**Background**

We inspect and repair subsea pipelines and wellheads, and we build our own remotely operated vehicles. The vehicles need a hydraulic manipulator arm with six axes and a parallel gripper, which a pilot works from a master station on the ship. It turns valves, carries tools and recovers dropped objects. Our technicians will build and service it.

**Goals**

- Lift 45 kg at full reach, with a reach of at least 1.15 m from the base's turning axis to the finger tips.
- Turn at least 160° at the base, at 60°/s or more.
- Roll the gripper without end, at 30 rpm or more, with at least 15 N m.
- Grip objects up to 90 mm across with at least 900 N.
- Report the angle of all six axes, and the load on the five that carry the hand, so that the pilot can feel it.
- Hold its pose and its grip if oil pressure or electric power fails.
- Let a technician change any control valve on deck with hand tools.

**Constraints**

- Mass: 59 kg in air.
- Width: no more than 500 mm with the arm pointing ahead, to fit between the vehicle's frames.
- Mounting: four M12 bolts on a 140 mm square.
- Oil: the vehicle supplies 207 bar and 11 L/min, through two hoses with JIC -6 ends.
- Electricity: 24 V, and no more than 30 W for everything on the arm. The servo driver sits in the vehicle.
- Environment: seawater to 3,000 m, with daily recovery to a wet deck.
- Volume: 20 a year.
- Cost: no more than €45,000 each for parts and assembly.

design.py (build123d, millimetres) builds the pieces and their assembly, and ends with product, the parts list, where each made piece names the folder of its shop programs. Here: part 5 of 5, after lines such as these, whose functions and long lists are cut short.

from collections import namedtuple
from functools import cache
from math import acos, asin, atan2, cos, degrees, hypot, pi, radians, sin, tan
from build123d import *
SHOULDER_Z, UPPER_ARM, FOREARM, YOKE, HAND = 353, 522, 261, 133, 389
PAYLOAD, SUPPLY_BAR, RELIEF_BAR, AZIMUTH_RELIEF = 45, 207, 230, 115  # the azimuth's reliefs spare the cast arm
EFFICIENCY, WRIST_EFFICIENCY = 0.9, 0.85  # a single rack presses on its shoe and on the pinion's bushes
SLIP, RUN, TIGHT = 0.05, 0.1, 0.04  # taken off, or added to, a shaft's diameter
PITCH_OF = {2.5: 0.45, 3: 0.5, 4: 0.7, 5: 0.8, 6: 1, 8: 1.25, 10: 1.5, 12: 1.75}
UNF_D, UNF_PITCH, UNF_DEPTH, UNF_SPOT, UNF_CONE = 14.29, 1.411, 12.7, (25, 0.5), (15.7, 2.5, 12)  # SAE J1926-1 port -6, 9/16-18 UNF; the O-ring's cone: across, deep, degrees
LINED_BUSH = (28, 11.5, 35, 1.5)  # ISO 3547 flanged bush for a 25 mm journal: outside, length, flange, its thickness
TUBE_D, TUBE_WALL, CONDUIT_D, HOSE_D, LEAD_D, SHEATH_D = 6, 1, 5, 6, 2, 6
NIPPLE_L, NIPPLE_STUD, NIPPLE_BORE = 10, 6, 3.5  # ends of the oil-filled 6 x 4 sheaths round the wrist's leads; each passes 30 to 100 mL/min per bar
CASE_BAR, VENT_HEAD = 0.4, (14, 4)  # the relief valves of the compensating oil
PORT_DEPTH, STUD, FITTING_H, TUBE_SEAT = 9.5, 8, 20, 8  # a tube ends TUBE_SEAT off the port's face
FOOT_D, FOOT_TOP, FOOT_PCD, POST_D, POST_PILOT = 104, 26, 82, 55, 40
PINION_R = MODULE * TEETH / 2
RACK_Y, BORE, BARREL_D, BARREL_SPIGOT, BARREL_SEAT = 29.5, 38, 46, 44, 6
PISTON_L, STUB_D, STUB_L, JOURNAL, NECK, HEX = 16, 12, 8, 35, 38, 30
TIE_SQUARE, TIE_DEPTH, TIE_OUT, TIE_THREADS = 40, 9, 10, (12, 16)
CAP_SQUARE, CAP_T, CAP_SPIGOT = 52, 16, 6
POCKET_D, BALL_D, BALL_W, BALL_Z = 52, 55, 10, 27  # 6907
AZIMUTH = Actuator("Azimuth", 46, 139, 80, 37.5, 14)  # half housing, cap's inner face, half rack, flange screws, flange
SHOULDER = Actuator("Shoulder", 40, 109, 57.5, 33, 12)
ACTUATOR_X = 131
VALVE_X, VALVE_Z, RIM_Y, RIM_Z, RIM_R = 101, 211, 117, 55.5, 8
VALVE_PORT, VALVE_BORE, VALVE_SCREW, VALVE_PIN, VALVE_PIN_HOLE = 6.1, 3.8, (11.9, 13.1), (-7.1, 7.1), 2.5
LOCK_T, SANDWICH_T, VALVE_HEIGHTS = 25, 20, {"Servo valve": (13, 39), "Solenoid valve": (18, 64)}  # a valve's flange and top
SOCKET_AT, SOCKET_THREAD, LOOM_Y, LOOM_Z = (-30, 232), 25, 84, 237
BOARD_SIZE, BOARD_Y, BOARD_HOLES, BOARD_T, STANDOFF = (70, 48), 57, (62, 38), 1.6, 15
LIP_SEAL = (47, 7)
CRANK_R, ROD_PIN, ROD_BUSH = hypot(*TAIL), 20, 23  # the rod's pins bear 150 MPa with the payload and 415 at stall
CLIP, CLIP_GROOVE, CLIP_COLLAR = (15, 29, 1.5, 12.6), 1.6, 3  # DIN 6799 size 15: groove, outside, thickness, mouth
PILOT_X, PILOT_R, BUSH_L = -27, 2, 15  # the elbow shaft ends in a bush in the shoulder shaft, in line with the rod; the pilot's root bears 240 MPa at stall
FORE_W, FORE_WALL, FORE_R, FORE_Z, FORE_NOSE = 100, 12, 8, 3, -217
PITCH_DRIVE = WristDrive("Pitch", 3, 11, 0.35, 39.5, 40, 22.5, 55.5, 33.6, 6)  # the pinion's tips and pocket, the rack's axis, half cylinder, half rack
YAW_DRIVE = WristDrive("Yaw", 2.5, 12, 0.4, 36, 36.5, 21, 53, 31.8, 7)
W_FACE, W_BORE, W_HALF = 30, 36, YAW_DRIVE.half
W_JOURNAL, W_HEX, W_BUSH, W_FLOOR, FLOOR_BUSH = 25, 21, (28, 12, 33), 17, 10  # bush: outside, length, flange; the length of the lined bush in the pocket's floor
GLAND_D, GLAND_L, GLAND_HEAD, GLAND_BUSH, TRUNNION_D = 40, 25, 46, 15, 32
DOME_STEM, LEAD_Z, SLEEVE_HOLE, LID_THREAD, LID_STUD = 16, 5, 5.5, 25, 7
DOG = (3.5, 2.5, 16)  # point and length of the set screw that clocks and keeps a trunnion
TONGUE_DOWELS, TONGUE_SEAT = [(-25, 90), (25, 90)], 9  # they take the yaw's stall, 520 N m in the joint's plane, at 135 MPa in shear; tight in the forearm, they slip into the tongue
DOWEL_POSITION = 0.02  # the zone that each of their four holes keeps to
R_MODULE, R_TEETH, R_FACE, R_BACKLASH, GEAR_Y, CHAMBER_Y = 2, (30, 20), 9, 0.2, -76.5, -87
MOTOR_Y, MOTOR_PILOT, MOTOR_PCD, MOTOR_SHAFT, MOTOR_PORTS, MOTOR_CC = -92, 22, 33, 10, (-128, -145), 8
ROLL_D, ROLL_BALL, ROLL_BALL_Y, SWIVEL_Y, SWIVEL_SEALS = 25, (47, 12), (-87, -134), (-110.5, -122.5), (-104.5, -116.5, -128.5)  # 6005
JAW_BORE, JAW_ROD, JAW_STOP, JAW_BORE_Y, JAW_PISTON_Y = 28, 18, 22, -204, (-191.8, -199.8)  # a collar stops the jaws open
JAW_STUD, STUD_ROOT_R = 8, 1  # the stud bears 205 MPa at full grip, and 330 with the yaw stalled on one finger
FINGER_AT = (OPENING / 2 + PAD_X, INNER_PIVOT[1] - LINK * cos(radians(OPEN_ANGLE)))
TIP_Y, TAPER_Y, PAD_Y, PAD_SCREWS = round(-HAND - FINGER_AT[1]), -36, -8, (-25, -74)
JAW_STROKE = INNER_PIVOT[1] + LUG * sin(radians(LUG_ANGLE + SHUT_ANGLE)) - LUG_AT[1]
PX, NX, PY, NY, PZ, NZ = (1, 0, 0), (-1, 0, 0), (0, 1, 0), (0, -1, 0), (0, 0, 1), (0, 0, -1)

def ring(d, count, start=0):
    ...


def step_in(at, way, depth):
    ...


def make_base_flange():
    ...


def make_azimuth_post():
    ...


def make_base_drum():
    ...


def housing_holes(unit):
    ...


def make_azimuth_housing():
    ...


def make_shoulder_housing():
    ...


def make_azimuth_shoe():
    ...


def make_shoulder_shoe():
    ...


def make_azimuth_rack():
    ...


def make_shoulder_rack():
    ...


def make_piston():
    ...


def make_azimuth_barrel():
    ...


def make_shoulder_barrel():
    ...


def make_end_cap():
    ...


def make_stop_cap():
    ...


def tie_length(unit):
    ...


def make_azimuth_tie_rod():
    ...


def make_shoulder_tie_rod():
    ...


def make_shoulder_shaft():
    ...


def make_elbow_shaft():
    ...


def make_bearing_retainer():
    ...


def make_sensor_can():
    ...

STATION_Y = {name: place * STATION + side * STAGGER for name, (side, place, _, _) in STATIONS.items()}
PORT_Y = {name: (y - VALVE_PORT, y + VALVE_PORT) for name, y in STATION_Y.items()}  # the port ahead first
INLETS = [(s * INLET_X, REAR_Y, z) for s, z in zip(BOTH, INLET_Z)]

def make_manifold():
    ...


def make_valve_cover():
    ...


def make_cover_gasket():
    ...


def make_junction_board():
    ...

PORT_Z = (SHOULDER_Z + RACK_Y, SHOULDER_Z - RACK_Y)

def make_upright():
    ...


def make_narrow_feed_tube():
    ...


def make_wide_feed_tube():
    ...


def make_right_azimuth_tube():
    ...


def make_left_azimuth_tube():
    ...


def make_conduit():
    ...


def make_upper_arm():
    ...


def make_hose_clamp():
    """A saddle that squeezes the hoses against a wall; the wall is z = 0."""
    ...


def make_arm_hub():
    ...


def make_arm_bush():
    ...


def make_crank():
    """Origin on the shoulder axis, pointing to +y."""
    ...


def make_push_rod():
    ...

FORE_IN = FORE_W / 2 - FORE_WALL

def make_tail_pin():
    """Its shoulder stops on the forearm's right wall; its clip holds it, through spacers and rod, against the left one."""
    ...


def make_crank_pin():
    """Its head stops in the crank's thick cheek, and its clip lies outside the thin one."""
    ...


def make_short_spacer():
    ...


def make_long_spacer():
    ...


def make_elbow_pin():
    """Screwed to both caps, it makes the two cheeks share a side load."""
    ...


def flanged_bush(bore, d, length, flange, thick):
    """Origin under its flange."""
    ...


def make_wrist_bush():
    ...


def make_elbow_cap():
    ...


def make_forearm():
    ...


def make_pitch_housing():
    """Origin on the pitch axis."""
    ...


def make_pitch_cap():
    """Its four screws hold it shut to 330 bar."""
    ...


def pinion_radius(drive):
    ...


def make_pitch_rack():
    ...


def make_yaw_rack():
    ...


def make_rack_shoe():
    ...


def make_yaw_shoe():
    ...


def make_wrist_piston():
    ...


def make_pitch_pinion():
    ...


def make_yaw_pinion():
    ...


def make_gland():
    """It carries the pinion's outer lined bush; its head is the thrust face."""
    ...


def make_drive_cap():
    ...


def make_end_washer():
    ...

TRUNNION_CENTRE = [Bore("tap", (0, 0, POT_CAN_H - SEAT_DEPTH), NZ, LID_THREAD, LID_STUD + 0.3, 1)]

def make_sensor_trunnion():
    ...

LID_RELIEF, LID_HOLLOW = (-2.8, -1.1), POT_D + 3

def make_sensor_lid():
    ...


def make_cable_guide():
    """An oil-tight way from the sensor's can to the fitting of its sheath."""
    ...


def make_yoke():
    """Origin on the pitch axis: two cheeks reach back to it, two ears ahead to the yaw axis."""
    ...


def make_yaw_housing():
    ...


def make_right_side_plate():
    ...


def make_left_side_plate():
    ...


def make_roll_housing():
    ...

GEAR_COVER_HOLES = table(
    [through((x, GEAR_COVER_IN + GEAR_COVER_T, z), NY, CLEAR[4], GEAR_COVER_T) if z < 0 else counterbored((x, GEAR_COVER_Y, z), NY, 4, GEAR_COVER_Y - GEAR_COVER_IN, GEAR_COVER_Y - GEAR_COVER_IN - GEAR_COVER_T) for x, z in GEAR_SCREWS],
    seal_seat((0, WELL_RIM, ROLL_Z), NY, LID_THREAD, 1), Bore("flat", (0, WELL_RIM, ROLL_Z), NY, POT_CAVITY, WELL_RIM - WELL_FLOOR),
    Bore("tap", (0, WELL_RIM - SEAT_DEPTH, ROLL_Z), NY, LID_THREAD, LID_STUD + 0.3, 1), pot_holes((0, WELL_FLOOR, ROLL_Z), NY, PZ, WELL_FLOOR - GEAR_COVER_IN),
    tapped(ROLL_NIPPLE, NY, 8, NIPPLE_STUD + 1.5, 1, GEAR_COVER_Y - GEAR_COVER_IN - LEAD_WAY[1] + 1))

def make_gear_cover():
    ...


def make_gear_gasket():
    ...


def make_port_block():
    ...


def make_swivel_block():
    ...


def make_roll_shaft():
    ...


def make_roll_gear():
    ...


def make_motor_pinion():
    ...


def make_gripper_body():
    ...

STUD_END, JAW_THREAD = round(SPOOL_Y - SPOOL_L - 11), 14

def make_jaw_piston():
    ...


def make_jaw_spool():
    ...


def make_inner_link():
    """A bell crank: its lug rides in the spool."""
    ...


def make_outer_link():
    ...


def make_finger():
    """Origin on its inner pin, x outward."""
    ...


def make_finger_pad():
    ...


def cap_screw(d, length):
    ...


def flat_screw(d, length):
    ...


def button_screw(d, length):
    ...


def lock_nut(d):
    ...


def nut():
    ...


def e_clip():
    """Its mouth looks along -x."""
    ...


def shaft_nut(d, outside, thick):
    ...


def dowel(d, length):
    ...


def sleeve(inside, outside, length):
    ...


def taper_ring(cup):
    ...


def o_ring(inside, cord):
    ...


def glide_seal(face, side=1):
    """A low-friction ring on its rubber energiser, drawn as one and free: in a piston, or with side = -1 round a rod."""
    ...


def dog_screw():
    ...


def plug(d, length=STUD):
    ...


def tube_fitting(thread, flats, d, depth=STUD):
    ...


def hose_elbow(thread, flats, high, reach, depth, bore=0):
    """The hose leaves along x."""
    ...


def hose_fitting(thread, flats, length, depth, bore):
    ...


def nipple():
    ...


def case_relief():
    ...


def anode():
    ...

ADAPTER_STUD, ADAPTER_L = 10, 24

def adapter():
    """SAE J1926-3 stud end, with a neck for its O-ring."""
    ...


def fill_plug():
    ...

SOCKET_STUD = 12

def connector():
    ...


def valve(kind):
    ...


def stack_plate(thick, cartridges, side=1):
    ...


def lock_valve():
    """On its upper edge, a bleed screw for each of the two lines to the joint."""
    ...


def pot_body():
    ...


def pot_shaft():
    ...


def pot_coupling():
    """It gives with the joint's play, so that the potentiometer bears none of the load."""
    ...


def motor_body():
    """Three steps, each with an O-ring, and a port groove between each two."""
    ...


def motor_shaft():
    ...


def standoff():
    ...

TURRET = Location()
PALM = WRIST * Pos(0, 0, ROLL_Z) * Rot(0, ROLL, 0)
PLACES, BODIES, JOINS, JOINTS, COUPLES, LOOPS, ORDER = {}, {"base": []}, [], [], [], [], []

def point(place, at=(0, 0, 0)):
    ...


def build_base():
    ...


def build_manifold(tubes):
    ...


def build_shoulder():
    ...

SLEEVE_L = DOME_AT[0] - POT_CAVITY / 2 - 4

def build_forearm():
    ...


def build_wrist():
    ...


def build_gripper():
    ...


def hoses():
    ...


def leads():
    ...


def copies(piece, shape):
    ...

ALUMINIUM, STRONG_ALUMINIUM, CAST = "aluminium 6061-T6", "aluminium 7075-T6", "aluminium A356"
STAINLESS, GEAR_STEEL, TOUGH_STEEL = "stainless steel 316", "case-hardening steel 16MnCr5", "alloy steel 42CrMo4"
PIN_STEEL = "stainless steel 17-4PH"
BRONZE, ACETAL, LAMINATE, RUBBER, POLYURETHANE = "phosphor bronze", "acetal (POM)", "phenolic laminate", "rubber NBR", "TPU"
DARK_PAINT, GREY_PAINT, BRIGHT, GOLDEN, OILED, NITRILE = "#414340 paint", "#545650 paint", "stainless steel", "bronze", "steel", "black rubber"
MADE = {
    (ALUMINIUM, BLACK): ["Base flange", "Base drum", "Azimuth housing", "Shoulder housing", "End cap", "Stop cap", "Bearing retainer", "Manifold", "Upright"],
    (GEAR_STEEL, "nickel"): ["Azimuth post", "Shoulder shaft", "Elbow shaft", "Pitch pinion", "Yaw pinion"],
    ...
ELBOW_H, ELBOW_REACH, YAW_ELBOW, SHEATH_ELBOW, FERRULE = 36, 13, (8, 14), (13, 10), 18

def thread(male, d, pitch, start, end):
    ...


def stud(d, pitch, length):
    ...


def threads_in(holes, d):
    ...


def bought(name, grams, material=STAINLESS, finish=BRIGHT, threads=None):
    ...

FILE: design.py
def piece_list():
    pieces = {name: {"folder": name.lower().replace(" ", "_"), "material": material, "finish": finish} for (material, finish), names in MADE.items() for name in names}
    for unit in (AZIMUTH, SHOULDER):
        pieces[unit.name + " housing"]["threads"] = threads_in(housing_holes(unit), 6)
        pieces[unit.name + " tie rod"]["threads"] = [thread(True, 6, 1, (0, 0, 0), (0, 0, TIE_THREADS[0])), thread(True, 6, 1, (0, 0, tie_length(unit)), (0, 0, tie_length(unit) - TIE_THREADS[1]))]
    pieces["Sensor lid"]["threads"] = [thread(True, LID_THREAD, 1, (0, 0, LID_RELIEF[0]), (0, 0, -LID_STUD))]
    pieces["Sensor trunnion"]["threads"], pieces["Gear cover"]["threads"] = threads_in(TRUNNION_CENTRE, LID_THREAD), threads_in(GEAR_COVER_HOLES, LID_THREAD)
    pieces["Jaw piston"]["threads"] = [thread(True, JAW_STUD, PITCH_OF[JAW_STUD], (0, STUD_END, 0), (0, STUD_END + JAW_THREAD, 0))]
    # Screws and shaft nuts go in with threadlocker, and taper plugs with thread sealant; each fitting has its own seal. O-rings are 90 Shore
    standards = {"Cap screw": "ISO4762", "Flat screw": "ISO10642", "Button screw": "ISO7380", "Nut": "ISO4032"}
    under_pressure = ("Cap screw M6x16", "Flat screw M6x20")  # they shut the pitch and yaw cylinders
    for name in PLACES:
        kind, _, size = name.rpartition(" ")
        if kind in standards:
            pieces[name] = {"bought": f"{standards[kind]} {size}", "finish": BRIGHT, "material": f"{STAINLESS}, class A4-{109 if name in under_pressure else 80}"}
        elif kind == "O-ring":
            pieces[name] = {"bought": "ORING " + size, "finish": NITRILE, "material": RUBBER}
        elif kind == "Dowel":
            d, length = map(int, size.split("x"))
            pieces[name] = bought(f"ground dowel pin {size} m6, aged to H1150", round(0.0061 * d * d * length, 1), PIN_STEEL)
        elif kind in ("Piston seal", "Rod seal", "Swivel seal"):
            pieces[name] = bought(f"glide ring {kind.lower()} {size}, low-friction polyurethane on an O-ring, 250 bar", 0.7, POLYURETHANE, "#2a8c82 plastic")
    steel = ("bearing steel 100Cr6", OILED)
    servo_pot, motor = "conductive plastic potentiometer 5k, 13 mm, slotted flange, endless rotation, 350 degree track, for use in oil", f"hydraulic gerotor cartridge motor {MOTOR_CC} cc, 207 bar, stainless case, internally drained"
    return pieces | {
        "Locknut KM11": bought("shaft locknut KM11 M55x2", 150, *steel, [thread(False, POST_D, 2, (0, 0, 0), (0, 0, 11))]),
        "Locknut KM4": bought("shaft locknut KM4 M20x1", 19, *steel, [thread(False, 20, 1, (0, 0, 0), (0, 0, 6))]),
        "Taper bearing cup": bought("taper roller bearing 32911 55x80x17", 80, *steel), "Taper bearing cone": bought("taper roller bearing 32911 55x80x17", 195, *steel),
        "Ball bearing 6907 outer": bought("ball bearing 6907 35x55x10", 48, *steel), "Ball bearing 6907 inner": bought("ball bearing 6907 35x55x10", 27, *steel),
        "Ball bearing 6005 outer": {"bought": "BEARING 6005"}, "Ball bearing 6005 inner": {"bought": "BEARING 6005"},
        "Lip seal": bought("rotary lip seal 35x47x7 NBR", 8, RUBBER, NITRILE),
        "Bonded washer": bought("self-centring bonded sealing washer M6, 10 x 1", 0.4),
        "Lead sleeve": bought("rubber cable sleeve 3.5x6", 0.3, RUBBER, NITRILE),
        "Sensor coupling": bought("rubber coupling bush 6x7 for a 3 mm flatted shaft", 0.2, RUBBER, NITRILE),
        "Plain bush": bought("PTFE-lined bush ISO 3547 20x23x15", 11, BRONZE, GOLDEN),
        "Lined bush": bought("PTFE-lined bush ISO 3547 25x28x15", 14, BRONZE, GOLDEN),
        "Short lined bush": bought("PTFE-lined bush ISO 3547 25x28x10", 9, BRONZE, GOLDEN),
        "Lined flanged bush": bought("PTFE-lined flanged bush ISO 3547 25x28x11.5, stainless backing", 15),
        "Dog screw": bought("dog-point set screw ISO 4028 M5x16, A4", 1.9, threads=stud(5, 0.8, DOG[2] - DOG[1])),
        "Lock nut M6": bought("nylon-insert lock nut ISO 7040 M6, A4-80", 3, threads=[thread(False, 6, 1, (0, 0, 0), (0, 0, 8))]),
        "Lock nut M8": bought("nylon-insert lock nut ISO 7040 M8, A4-80", 6, threads=[thread(False, 8, 1.25, (0, 0, 0), (0, 0, 9.5))]),
        "E-clip": bought(f"DIN6799 {CLIP[0]}", 4),
        "Rod wiper 18": bought("polyurethane rod wiper 18 on an O-ring", 0.5, POLYURETHANE, "#2a8c82 plastic"),
        "Zinc anode": bought("zinc disc anode 40 x 10 for an M6 screw", 85, "zinc", "zinc steel"),
        "Case relief valve": bought(f"relief valve M8x1, opens at {CASE_BAR} bar, 1 L/min, captive seal", 6, threads=stud(8, 1, NIPPLE_STUD)),
        "Plug M4": bought("sealing plug M4", 0.3, threads=stud(4, 0.7, 4)),
        **{f"Plug M{d}": bought(f"sealing plug DIN 906 M{d}x{pitch}", d / 3, finish="blackened steel", threads=stud(d, pitch, length)) for d, pitch, length in ((8, 1, STUD), (10, 1, STUD), (12, 1.5, 10))},
        "Tube fitting": bought("compression fitting 6 mm x M10x1, ISO 9974-2 captive seal, 315 bar", 20, threads=stud(10, 1, STUD)),
        "Conduit fitting": bought("compression fitting 5 mm x M8x1, captive seal", 12, threads=stud(8, 1, 5.5)),
        "Hose elbow": bought("swivel hose elbow DN3 x M10x1, ISO 9974-2 captive seal, 315 bar", 42, threads=stud(10, 1, STUD)),
        "Yaw elbow": bought("swivel hose elbow DN3 x M5, captive seal, 315 bar", 8, threads=stud(5, 0.8, 5)),
        "Hose fitting": bought("hose end DN3 x M8x1, ISO 9974-2 captive seal, 315 bar", 14, threads=stud(8, 1, STUD)),
        "Port adapter": bought("hydraulic adapter SAE J1926 9/16-18 UNF to JIC -6", 36, threads=[thread(True, UNF_D, UNF_PITCH, (0, 0, -UNF_CONE[1]), (0, 0, -ADAPTER_STUD))]),
        "Compensator port": bought("quick coupling M12x1 for the compensator and drain line, captive seal", 75, threads=stud(12, 1, STUD)),
        "Sheath nipple": bought("push-on nipple M8x1 for 6 x 4 tube, captive seal", 5, threads=stud(8, 1, NIPPLE_STUD)),
        "Sheath elbow": bought("swivel push-on elbow M8x1 for 6 x 4 tube, captive seal", 8, threads=stud(8, 1, NIPPLE_STUD)),
        "Bulkhead connector": bought("keyed subsea bulkhead connector with face seal, 34 pins, M25x1.5, 60 V 2 A", 190, threads=stud(SOCKET_THREAD, 1.5, SOCKET_STUD)),
        "Servo valve": bought("two-stage hydraulic servo valve ISO 10372-01, 4 L/min, 210 bar, 10 mA, with port O-rings", 190, ALUMINIUM, "aluminium"),
        "Solenoid valve": bought("4/2 hydraulic solenoid valve ISO 10372-01, 24 V 12 W, 210 bar, tandem spool (off: P to T, A and B shut; on: P to B, A to T), with port O-rings", 290, finish="blackened steel"),
        **{name: bought(f"sandwich lock valve ISO 10372-01: two poppet checks that the supply pilots open, cross-port reliefs {bar} bar, a bleed screw on each line to the joint", 130, ALUMINIUM, finish)
           for name, bar, finish in (("Lock valve", RELIEF_BAR, "aluminium"), ("Azimuth lock valve", AZIMUTH_RELIEF, "#a8322a anodised aluminium"))},
        "Sensor plate": bought("sandwich plate ISO 10372-01 with two pressure sensors 0-250 bar, 5 V", 95, ALUMINIUM, "aluminium"),
        "Reducing valve": bought("sandwich pressure-reducing valve ISO 10372-01, 20-210 bar", 110, ALUMINIUM, "aluminium"),
        "Potentiometer": bought(servo_pot, 5, finish="black plastic"), "Potentiometer shaft": bought(servo_pot, 1.4),
        "Roll motor": bought(motor, 560, threads=[thread(False, 4, 0.7, (x, y, 0), (x, y, -9)) for x, y in ring(MOTOR_PCD, 3, -30)]),
        "Roll motor shaft": bought(motor, 22, TOUGH_STEEL, OILED),
        "Standoff": bought("hexagon standoff M3x15, male and female", 3, "brass C360", "brass", stud(3, 0.5, 6) + [thread(False, 3, 0.5, (0, 0, STANDOFF), (0, 0, STANDOFF - 7))])}


def rack_drive(name, by, bore, radius, racks, speed, bar=SUPPLY_BAR):
    peak = racks * bar / 10 * pi * bore ** 2 / 4 * radius / 1000
    return {"joint": name, "by": by, "rated": round((EFFICIENCY if racks > 1 else WRIST_EFFICIENCY) * peak), "peak": round(peak), "speed": speed}


def tongue_tolerances(y, side):
    """The dowel holes of the forearm or the pitch housing, from the face that the two share; side is where the metal lies."""
    face = FORE_Z + FORE_IN
    holes = [[x, y + along, face + side * TONGUE_SEAT / 2] for x, along in TONGUE_DOWELS]
    return {"general": "ISO 2768-mK", "datums": [[0, holes[0][1], face], holes[0]], "features": [{"at": at, "position": DOWEL_POSITION} for at in holes]}


def oil_way(start, end, bore):
    return {"of": "hydraulic oil", "bar": SUPPLY_BAR, "in": point(TURRET, start), "out": point(TURRET, end), "bore": bore}


if __name__ == "__main__":
    azimuth_drive, azimuth_tubes = build_base()
    build_manifold(azimuth_tubes)
    shoulder_drives = build_shoulder()
    build_forearm()
    build_wrist()
    build_gripper()
    assembly = Compound(children=[
        *copies("Base flange", make_base_flange()),  # Base flange
        *copies("Azimuth post", make_azimuth_post()),  # Azimuth post
        *copies("Base drum", make_base_drum()),  # Base drum
        *copies("Azimuth housing", make_azimuth_housing()),  # Azimuth housing
        *copies("Shoulder housing", make_shoulder_housing()),  # Shoulder housing
        *copies("Azimuth rack", make_azimuth_rack()),  # Azimuth rack
        *copies("Shoulder rack", make_shoulder_rack()),  # Shoulder rack
        *copies("Azimuth shoe", make_azimuth_shoe()),  # Azimuth shoe
        *copies("Shoulder shoe", make_shoulder_shoe()),  # Shoulder shoe
        *copies("Piston", make_piston()),  # Piston
        *copies("Azimuth barrel", make_azimuth_barrel()),  # Azimuth barrel
        *copies("Shoulder barrel", make_shoulder_barrel()),  # Shoulder barrel
        *copies("End cap", make_end_cap()),  # End cap
        *copies("Stop cap", make_stop_cap()),  # Stop cap
        *copies("Azimuth tie rod", make_azimuth_tie_rod()),  # Azimuth tie rod
        *copies("Shoulder tie rod", make_shoulder_tie_rod()),  # Shoulder tie rod
        *copies("Shoulder shaft", make_shoulder_shaft()),  # Shoulder shaft
        *copies("Elbow shaft", make_elbow_shaft()),  # Elbow shaft
        *copies("Bearing retainer", make_bearing_retainer()),  # Bearing retainer
        *copies("Sensor can", make_sensor_can()),  # Sensor can
        *copies("Manifold", make_manifold()),  # Manifold
        *copies("Valve cover", make_valve_cover()),  # Valve cover
        *copies("Cover gasket", make_cover_gasket()),  # Cover gasket
        *copies("Junction board", make_junction_board()),  # Junction board
        *copies("Upright", make_upright()),  # Upright
        *copies("Narrow feed tube", make_narrow_feed_tube()),  # Narrow feed tube
        *copies("Wide feed tube", make_wide_feed_tube()),  # Wide feed tube
        *copies("Right azimuth tube", make_right_azimuth_tube()),  # Right azimuth tube
        *copies("Left azimuth tube", make_left_azimuth_tube()),  # Left azimuth tube
        *copies("Conduit", make_conduit()),  # Conduit
        *copies("Upper arm", make_upper_arm()),  # Upper arm
        *copies("Hose clamp", make_hose_clamp()),  # Hose clamp
        *copies("Arm hub", make_arm_hub()),  # Arm hub
        *copies("Arm bush", make_arm_bush()),  # Arm bush
        *copies("Crank", make_crank()),  # Crank
        *copies("Push rod", make_push_rod()),  # Push rod
        *copies("Crank pin", make_crank_pin()),  # Crank pin
        *copies("Tail pin", make_tail_pin()),  # Tail pin
        *copies("Short spacer", make_short_spacer()),  # Short spacer
        *copies("Long spacer", make_long_spacer()),  # Long spacer
        *copies("Elbow cap", make_elbow_cap()),  # Elbow cap
        *copies("Elbow pin", make_elbow_pin()),  # Elbow pin
        *copies("Forearm", make_forearm()),  # Forearm
        *copies("Wrist bush", make_wrist_bush()),  # Wrist bush
        *copies("Pitch housing", make_pitch_housing()),  # Pitch housing
        *copies("Pitch cap", make_pitch_cap()),  # Pitch cap
        *copies("Pitch rack", make_pitch_rack()),  # Pitch rack
        *copies("Yaw rack", make_yaw_rack()),  # Yaw rack
        *copies("Rack shoe", make_rack_shoe()),  # Rack shoe
        *copies("Yaw shoe", make_yaw_shoe()),  # Yaw shoe
        *copies("Wrist piston", make_wrist_piston()),  # Wrist piston
        *copies("Pitch pinion", make_pitch_pinion()),  # Pitch pinion
        *copies("Yaw pinion", make_yaw_pinion()),  # Yaw pinion
        *copies("Gland", make_gland()),  # Gland
        *copies("Drive cap", make_drive_cap()),  # Drive cap
        *copies("End washer", make_end_washer()),  # End washer
        *copies("Sensor trunnion", make_sensor_trunnion()),  # Sensor trunnion
        *copies("Sensor lid", make_sensor_lid()),  # Sensor lid
        *copies("Cable guide", make_cable_guide()),  # Cable guide
        *copies("Yoke", make_yoke()),  # Yoke
        *copies("Yaw housing", make_yaw_housing()),  # Yaw housing
        *copies("Right side plate", make_right_side_plate()),  # Right side plate
        *copies("Left side plate", make_left_side_plate()),  # Left side plate
        *copies("Roll housing", make_roll_housing()),  # Roll housing
        *copies("Gear cover", make_gear_cover()),  # Gear cover
        *copies("Gear gasket", make_gear_gasket()),  # Gear gasket
        *copies("Port block", make_port_block()),  # Port block
        *copies("Swivel block", make_swivel_block()),  # Swivel block
        *copies("Roll shaft", make_roll_shaft()),  # Roll shaft
        *copies("Roll gear", make_roll_gear()),  # Roll gear
        *copies("Motor pinion", make_motor_pinion()),  # Motor pinion
        *copies("Gripper body", make_gripper_body()),  # Gripper body
        *copies("Jaw piston", make_jaw_piston()),  # Jaw piston
        *copies("Jaw spool", make_jaw_spool()),  # Jaw spool
        *copies("Inner link", make_inner_link()),  # Inner link
        *copies("Outer link", make_outer_link()),  # Outer link
        *copies("Finger", make_finger()),  # Finger
        *copies("Finger pad", make_finger_pad()),  # Finger pad
        *copies("Cap screw M2.5x5", cap_screw(2.5, 5)),  # Cap screw M2.5x5
        *copies("Cap screw M4x12", cap_screw(4, 12)),  # Cap screw M4x12
        *copies("Cap screw M4x16", cap_screw(4, 16)),  # Cap screw M4x16
        *copies("Cap screw M4x25", cap_screw(4, 25)),  # Cap screw M4x25
        *copies("Cap screw M4x45", cap_screw(4, 45)),  # Cap screw M4x45
        *copies("Cap screw M4x65", cap_screw(4, 65)),  # Cap screw M4x65
        *copies("Cap screw M5x16", cap_screw(5, 16)),  # Cap screw M5x16
        *copies("Cap screw M5x25", cap_screw(5, 25)),  # Cap screw M5x25
        *copies("Cap screw M5x30", cap_screw(5, 30)),  # Cap screw M5x30
        *copies("Cap screw M5x60", cap_screw(5, 60)),  # Cap screw M5x60
        *copies("Cap screw M6x16", cap_screw(6, 16)),  # Cap screw M6x16
        *copies("Cap screw M6x25", cap_screw(6, 25)),  # Cap screw M6x25
        *copies("Cap screw M6x45", cap_screw(6, 45)),  # Cap screw M6x45
        *copies("Cap screw M8x40", cap_screw(8, 40)),  # Cap screw M8x40
        *copies("Cap screw M12x40", cap_screw(12, 40)),  # Cap screw M12x40
        *copies("Flat screw M4x8", flat_screw(4, 8)),  # Flat screw M4x8
        *copies("Flat screw M4x12", flat_screw(4, 12)),  # Flat screw M4x12
        *copies("Flat screw M4x16", flat_screw(4, 16)),  # Flat screw M4x16
        *copies("Flat screw M5x16", flat_screw(5, 16)),  # Flat screw M5x16
        *copies("Flat screw M6x20", flat_screw(6, 20)),  # Flat screw M6x20
        *copies("Flat screw M8x20", flat_screw(8, 20)),  # Flat screw M8x20
        *copies("Flat screw M8x30", flat_screw(8, 30)),  # Flat screw M8x30
        *copies("Button screw M3x6", button_screw(3, 6)),  # Button screw M3x6
        *copies("Button screw M6x10", button_screw(6, 10)),  # Button screw M6x10
        *copies("Button screw M6x20", button_screw(6, 20)),  # Button screw M6x20
        *copies("Dowel 6x14", dowel(6, 14)),  # Dowel 6x14
        *copies("Dowel 6x20", dowel(6, 20)),  # Dowel 6x20
        *copies("Dowel 8x20", dowel(8, 20)),  # Dowel 8x20
        *copies("Dowel 8x40", dowel(8, 40)),  # Dowel 8x40
        *copies("Dowel 8x50", dowel(8, 50)),  # Dowel 8x50
        *copies("Dowel 8x80", dowel(8, 80)),  # Dowel 8x80
        *copies("Dowel 10x20", dowel(10, 20)),  # Dowel 10x20
        *copies("E-clip", e_clip()),  # E-clip
        *copies("O-ring 5x1.5", o_ring(5, 1.5)),  # O-ring 5x1.5
        *copies("O-ring 6x1.5", o_ring(6, 1.5)),  # O-ring 6x1.5
        *copies("O-ring 7x1.5", o_ring(7, 1.5)),  # O-ring 7x1.5
        *copies("O-ring 12x2", o_ring(12, 2)),  # O-ring 12x2
        *copies("O-ring 21.5x2", o_ring(21.5, 2)),  # O-ring 21.5x2
        *copies("O-ring 24.5x2", o_ring(24.5, 2)),  # O-ring 24.5x2
        *copies("O-ring 25x1.5", o_ring(25, 1.5)),  # O-ring 25x1.5
        *copies("O-ring 34.5x2", o_ring(34.5, 2)),  # O-ring 34.5x2
        *copies("O-ring 36.5x2", o_ring(36.5, 2)),  # O-ring 36.5x2
        *copies("O-ring 38x2", o_ring(38, 2)),  # O-ring 38x2
        *copies("O-ring 38.5x2", o_ring(38.5, 2)),  # O-ring 38.5x2
        *copies("O-ring 40.5x2", o_ring(40.5, 2)),  # O-ring 40.5x2
        *copies("O-ring 41.5x1.5", o_ring(41.5, 1.5)),  # O-ring 41.5x1.5
        *copies("O-ring 54x2", o_ring(54, 2)),  # O-ring 54x2
        *copies("O-ring 58x2", o_ring(58, 2)),  # O-ring 58x2
        *copies("O-ring 83x2", o_ring(83, 2)),  # O-ring 83x2
        *copies("O-ring 99x3", o_ring(99, 3)),  # O-ring 99x3
        *copies("Piston seal 28", glide_seal(JAW_BORE)),  # Piston seal 28
        *copies("Piston seal 36", glide_seal(W_BORE)),  # Piston seal 36
        *copies("Piston seal 38", glide_seal(BORE)),  # Piston seal 38
        *copies("Rod seal 18", glide_seal(JAW_ROD, -1)),  # Rod seal 18
        *copies("Rod wiper 18", glide_seal(JAW_ROD, -1)),  # Rod wiper 18
        *copies("Swivel seal 25", glide_seal(ROLL_D, -1)),  # Swivel seal 25
        *copies("Bonded washer", sleeve(6.2, 10, 1)),  # Bonded washer
        *copies("Nut M6", nut()),  # Nut M6
        *copies("Lock nut M6", lock_nut(6)),  # Lock nut M6
        *copies("Lock nut M8", lock_nut(8)),  # Lock nut M8
        *copies("Locknut KM11", shaft_nut(POST_D, 75, 11)),  # Locknut KM11
        *copies("Locknut KM4", shaft_nut(20, 32, 6)),  # Locknut KM4
        *copies("Taper bearing cup", taper_ring(True)),  # Taper bearing cup
        *copies("Taper bearing cone", taper_ring(False)),  # Taper bearing cone
        *copies("Ball bearing 6907 outer", sleeve(42.1, BALL_D, BALL_W)),  # Ball bearing 6907 outer
        *copies("Ball bearing 6907 inner", sleeve(JOURNAL, 42, BALL_W)),  # Ball bearing 6907 inner
        *copies("Ball bearing 6005 outer", sleeve(32.1, *ROLL_BALL)),  # Ball bearing 6005 outer
        *copies("Ball bearing 6005 inner", sleeve(ROLL_D, 32, ROLL_BALL[1])),  # Ball bearing 6005 inner
        *copies("Lip seal", sleeve(JOURNAL, *LIP_SEAL)),  # Lip seal
        *copies("Plain bush", sleeve(ROD_PIN, ROD_BUSH + TIGHT, BUSH_L)),  # Plain bush
        *copies("Dog screw", dog_screw()),  # Dog screw
        *copies("Lined bush", sleeve(W_JOURNAL, LINED_BUSH[0] + TIGHT, GLAND_BUSH)),  # Lined bush
        *copies("Short lined bush", sleeve(W_JOURNAL, LINED_BUSH[0] + TIGHT, FLOOR_BUSH)),  # Short lined bush
        *copies("Lined flanged bush", flanged_bush(W_JOURNAL, *LINED_BUSH)),  # Lined flanged bush
        *copies("Lead sleeve", sleeve(NIPPLE_BORE, SLEEVE_HOLE + 0.5, SLEEVE_L)),  # Lead sleeve
        *copies("Plug M4", plug(4, 4)),  # Plug M4
        *copies("Plug M8", plug(8)),  # Plug M8
        *copies("Plug M10", plug(10)),  # Plug M10
        *copies("Plug M12", plug(12, 10)),  # Plug M12
        *copies("Tube fitting", tube_fitting(10, 14, TUBE_D)),  # Tube fitting
        *copies("Conduit fitting", tube_fitting(8, 11, CONDUIT_D, 5.5)),  # Conduit fitting
        *copies("Hose elbow", hose_elbow(10, 14, ELBOW_H, ELBOW_REACH, STUD)),  # Hose elbow
        *copies("Yaw elbow", hose_elbow(5, 9, *YAW_ELBOW, 5)),  # Yaw elbow
        *copies("Hose fitting", hose_fitting(8, 12, FERRULE, STUD, 3)),  # Hose fitting
        *copies("Port adapter", adapter()),  # Port adapter
        *copies("Compensator port", fill_plug()),  # Compensator port
        *copies("Sheath nipple", nipple()),  # Sheath nipple
        *copies("Sheath elbow", hose_elbow(8, 10, *SHEATH_ELBOW, NIPPLE_STUD, NIPPLE_BORE)),  # Sheath elbow
        *copies("Case relief valve", case_relief()),  # Case relief valve
        *copies("Zinc anode", anode()),  # Zinc anode
        *copies("Bulkhead connector", connector()),  # Bulkhead connector
        *copies("Servo valve", valve("Servo valve")),  # Servo valve
        *copies("Solenoid valve", valve("Solenoid valve")),  # Solenoid valve
        *copies("Lock valve", lock_valve()),  # Lock valve
        *copies("Azimuth lock valve", lock_valve()),  # Azimuth lock valve
        *copies("Sensor plate", stack_plate(SANDWICH_T, (-8, 8))),  # Sensor plate
        *copies("Reducing valve", stack_plate(SANDWICH_T, (0,))),  # Reducing valve
        *copies("Potentiometer", pot_body()),  # Potentiometer
        *copies("Potentiometer shaft", pot_shaft()),  # Potentiometer shaft
        *copies("Sensor coupling", pot_coupling()),  # Sensor coupling
        *copies("Roll motor", motor_body()),  # Roll motor
        *copies("Roll motor shaft", motor_shaft()),  # Roll motor shaft
        *copies("Standoff", standoff()),  # Standoff
    ])
    pieces = piece_list()
    pieces["Cap screw M12x40"]["hosted"] = True
    jaw_force = SUPPLY_BAR / 10 * pi * (JAW_BORE ** 2 - JAW_ROD ** 2) / 4
    product = {
        "name": "Grips hydraulic manipulator arm", "yearly": 20, "part_of": "undersea vehicle or work stand",
        "pieces": pieces, "bodies": BODIES,
        "joins": JOINS,  # "crimp" is the ferrule of a compression fitting, which can be undone
        # The crank turns by the sum of shoulder and elbow, and its racks allow 142 degrees of that: the driver keeps the sum within it, and keeps the folded hand off the base
        # Roll has the range over which it follows the master; switched to run on, it turns without end
        "joints": JOINTS, "loops": LOOPS, "couples": COUPLES,
        "order": ORDER,  # O-rings are stretched into their grooves
        "tolerances": {"Forearm": tongue_tolerances(-FOREARM, 1), "Pitch housing": tongue_tolerances(0, -1)},
        "stands": False, "mounted": ["Base flange-1", *[name for name in BODIES["base"] if "M12" in name]],
        # Rails. The servo driver stands off the arm and reaches it by the bulkhead connector, whose two looms end on the junction board's J1.
        #   Oil, 207 bar, 11 L/min: supply adapter, solenoid valve, pressure galleries, seven servo valves, return galleries, return adapter.
        #   The supply enters the solenoid valve at B, and the galleries lie on P: without current it shuts the supply and vents them to T.
        #   Compensating oil at the sea's pressure: compensator port, valve covers, wire ways, sensor cans and the three large gear chambers,
        #   and by the three sheaths the wrist's sensors and gear chambers. What leaks past a piston or the swivel drains back the same way, and out through the
        #   compensator port, which is the arm's case drain. If that line is shut, relief valves on the manifold and on the roll housing open at 0.4 bar.
        #   24 V, 0.05 A, from the driver: the board's regulator, which gives 5 V, 0.04 A to six potentiometers and five sensor plates.
        #   24 V, 0.5 A, from the driver through the console's stop button: the solenoid valve. Without it the oil is cut off from every drive.
        #   Both 24 V feeds are fused in the driver.
        # Each servo valve has a two-core lead from its socket, and a +/-10 mA output of the driver.
        # There are no brakes: when the galleries lose their pressure the lock valves' poppets close, and trapped oil holds the grip and every joint but the roll, whose motor leaks inside.
        # The lock valves' reliefs open at 230 bar, so a sudden stop or a blow from outside loads no drive by more than 1.11 times its peak.
        # The azimuth's open at 115 bar, which holds it to 587 N m.
        # Each potentiometer (three cores) and sensor plate (four cores) has a lead to its socket, and analogue inputs of the driver.
        # Azimuth, shoulder and elbow are fed by drillings and steel tubes; pitch, yaw, roll and jaw by two hoses each.
        "cables": hoses() + leads(),
        # "by" names one cylinder and its piston: the large drives have four pistons, pitch and yaw two; the elbow's act through crank and rod
        "drives": [
            rack_drive("azimuth", azimuth_drive, BORE, PINION_R, 2, 80, AZIMUTH_RELIEF),
            rack_drive("shoulder", shoulder_drives["shoulder"], BORE, PINION_R, 2, 65),
            rack_drive("elbow", shoulder_drives["elbow"], BORE, PINION_R, 2, 50) | {"with": "shoulder"},
            rack_drive("pitch", ["Pitch housing-1", "Wrist piston-1"], W_BORE, pinion_radius(PITCH_DRIVE), 1, 100),
            rack_drive("yaw", ["Yaw housing-1", "Wrist piston-3"], W_BORE, pinion_radius(YAW_DRIVE), 1, 115),
            {"joint": "roll", "by": ["Roll motor-1", "Roll motor shaft-1"], "rated": 20, "peak": round(0.8 * MOTOR_CC * SUPPLY_BAR / 20 / pi * R_TEETH[0] / R_TEETH[1]), "speed": 240},
            {"joint": "grip", "by": ["Gripper body-1", "Jaw piston-1"], "rated": round(EFFICIENCY * jaw_force), "peak": round(jaw_force), "speed": 20}],
        # The finger tips reach 1,289 mm from the azimuth axis. At worst, payload and arm ask 700 N m of the shoulder, 390 of the elbow and 235 of the pitch.
        "tools": [{"on": "Gripper body-1", "at": point(PALM, (0, sum(PAD_SCREWS) / 2 + FINGER_AT[1], 0)), "payload_kg": PAYLOAD}],
        "show": [
            {"move": {"azimuth": 50, "shoulder": 40, "elbow": -15, "pitch": -10, "yaw": -33, "roll": 12}, "seconds": 1.5},
            {"move": {"grip": round(JAW_STROKE - 4, 1)}, "seconds": 0.7},
            {"move": {"shoulder": 5, "elbow": -45, "pitch": -40}, "seconds": 1.1},
            {"move": {"azimuth": -45, "yaw": -60, "roll": 102}, "seconds": 1.4},
            {"move": {"shoulder": 35, "elbow": -10, "pitch": 0}, "seconds": 1},
            {"move": {"grip": 0}, "seconds": 0.5},
            {"move": {"azimuth": 0, "shoulder": 0, "elbow": 0, "yaw": 0, "roll": 0}, "seconds": 1.2}],
        "spec": {"grams": 59000, "volts": 24, "watts": 30, "mates": [["Base flange-1", "holes 140"]],
                 "loads": [{"on": "Gripper body-1", "newtons": round(9.81 * PAYLOAD), "way": list(NZ)}, {"in": "Shoulder barrel-1", "bar": SUPPLY_BAR}],
                 "flows": [oil_way(step_in(INLETS[0], PY, 20), (VALVE_X - 2, PORT_Y["supply"][1], VALVE_Z), 3.5),
                           oil_way((VALVE_X - 2, STATION_Y["supply"], VALVE_Z + VALVE_PORT), (2 - VALVE_X, STATION_Y["shoulder"], VALVE_Z + VALVE_PORT), 3.4),
                           oil_way((VALVE_X - 2, STATION_Y["elbow"], VALVE_Z - VALVE_PORT), step_in(INLETS[1], PY, 20), 3.4),
                           oil_way((VALVE_X - 2, PORT_Y["elbow"][1], VALVE_Z), (ACTUATOR_X, SHOULDER.cap - CAP_SPIGOT + 2, PORT_Z[0]), 3)]},
    }
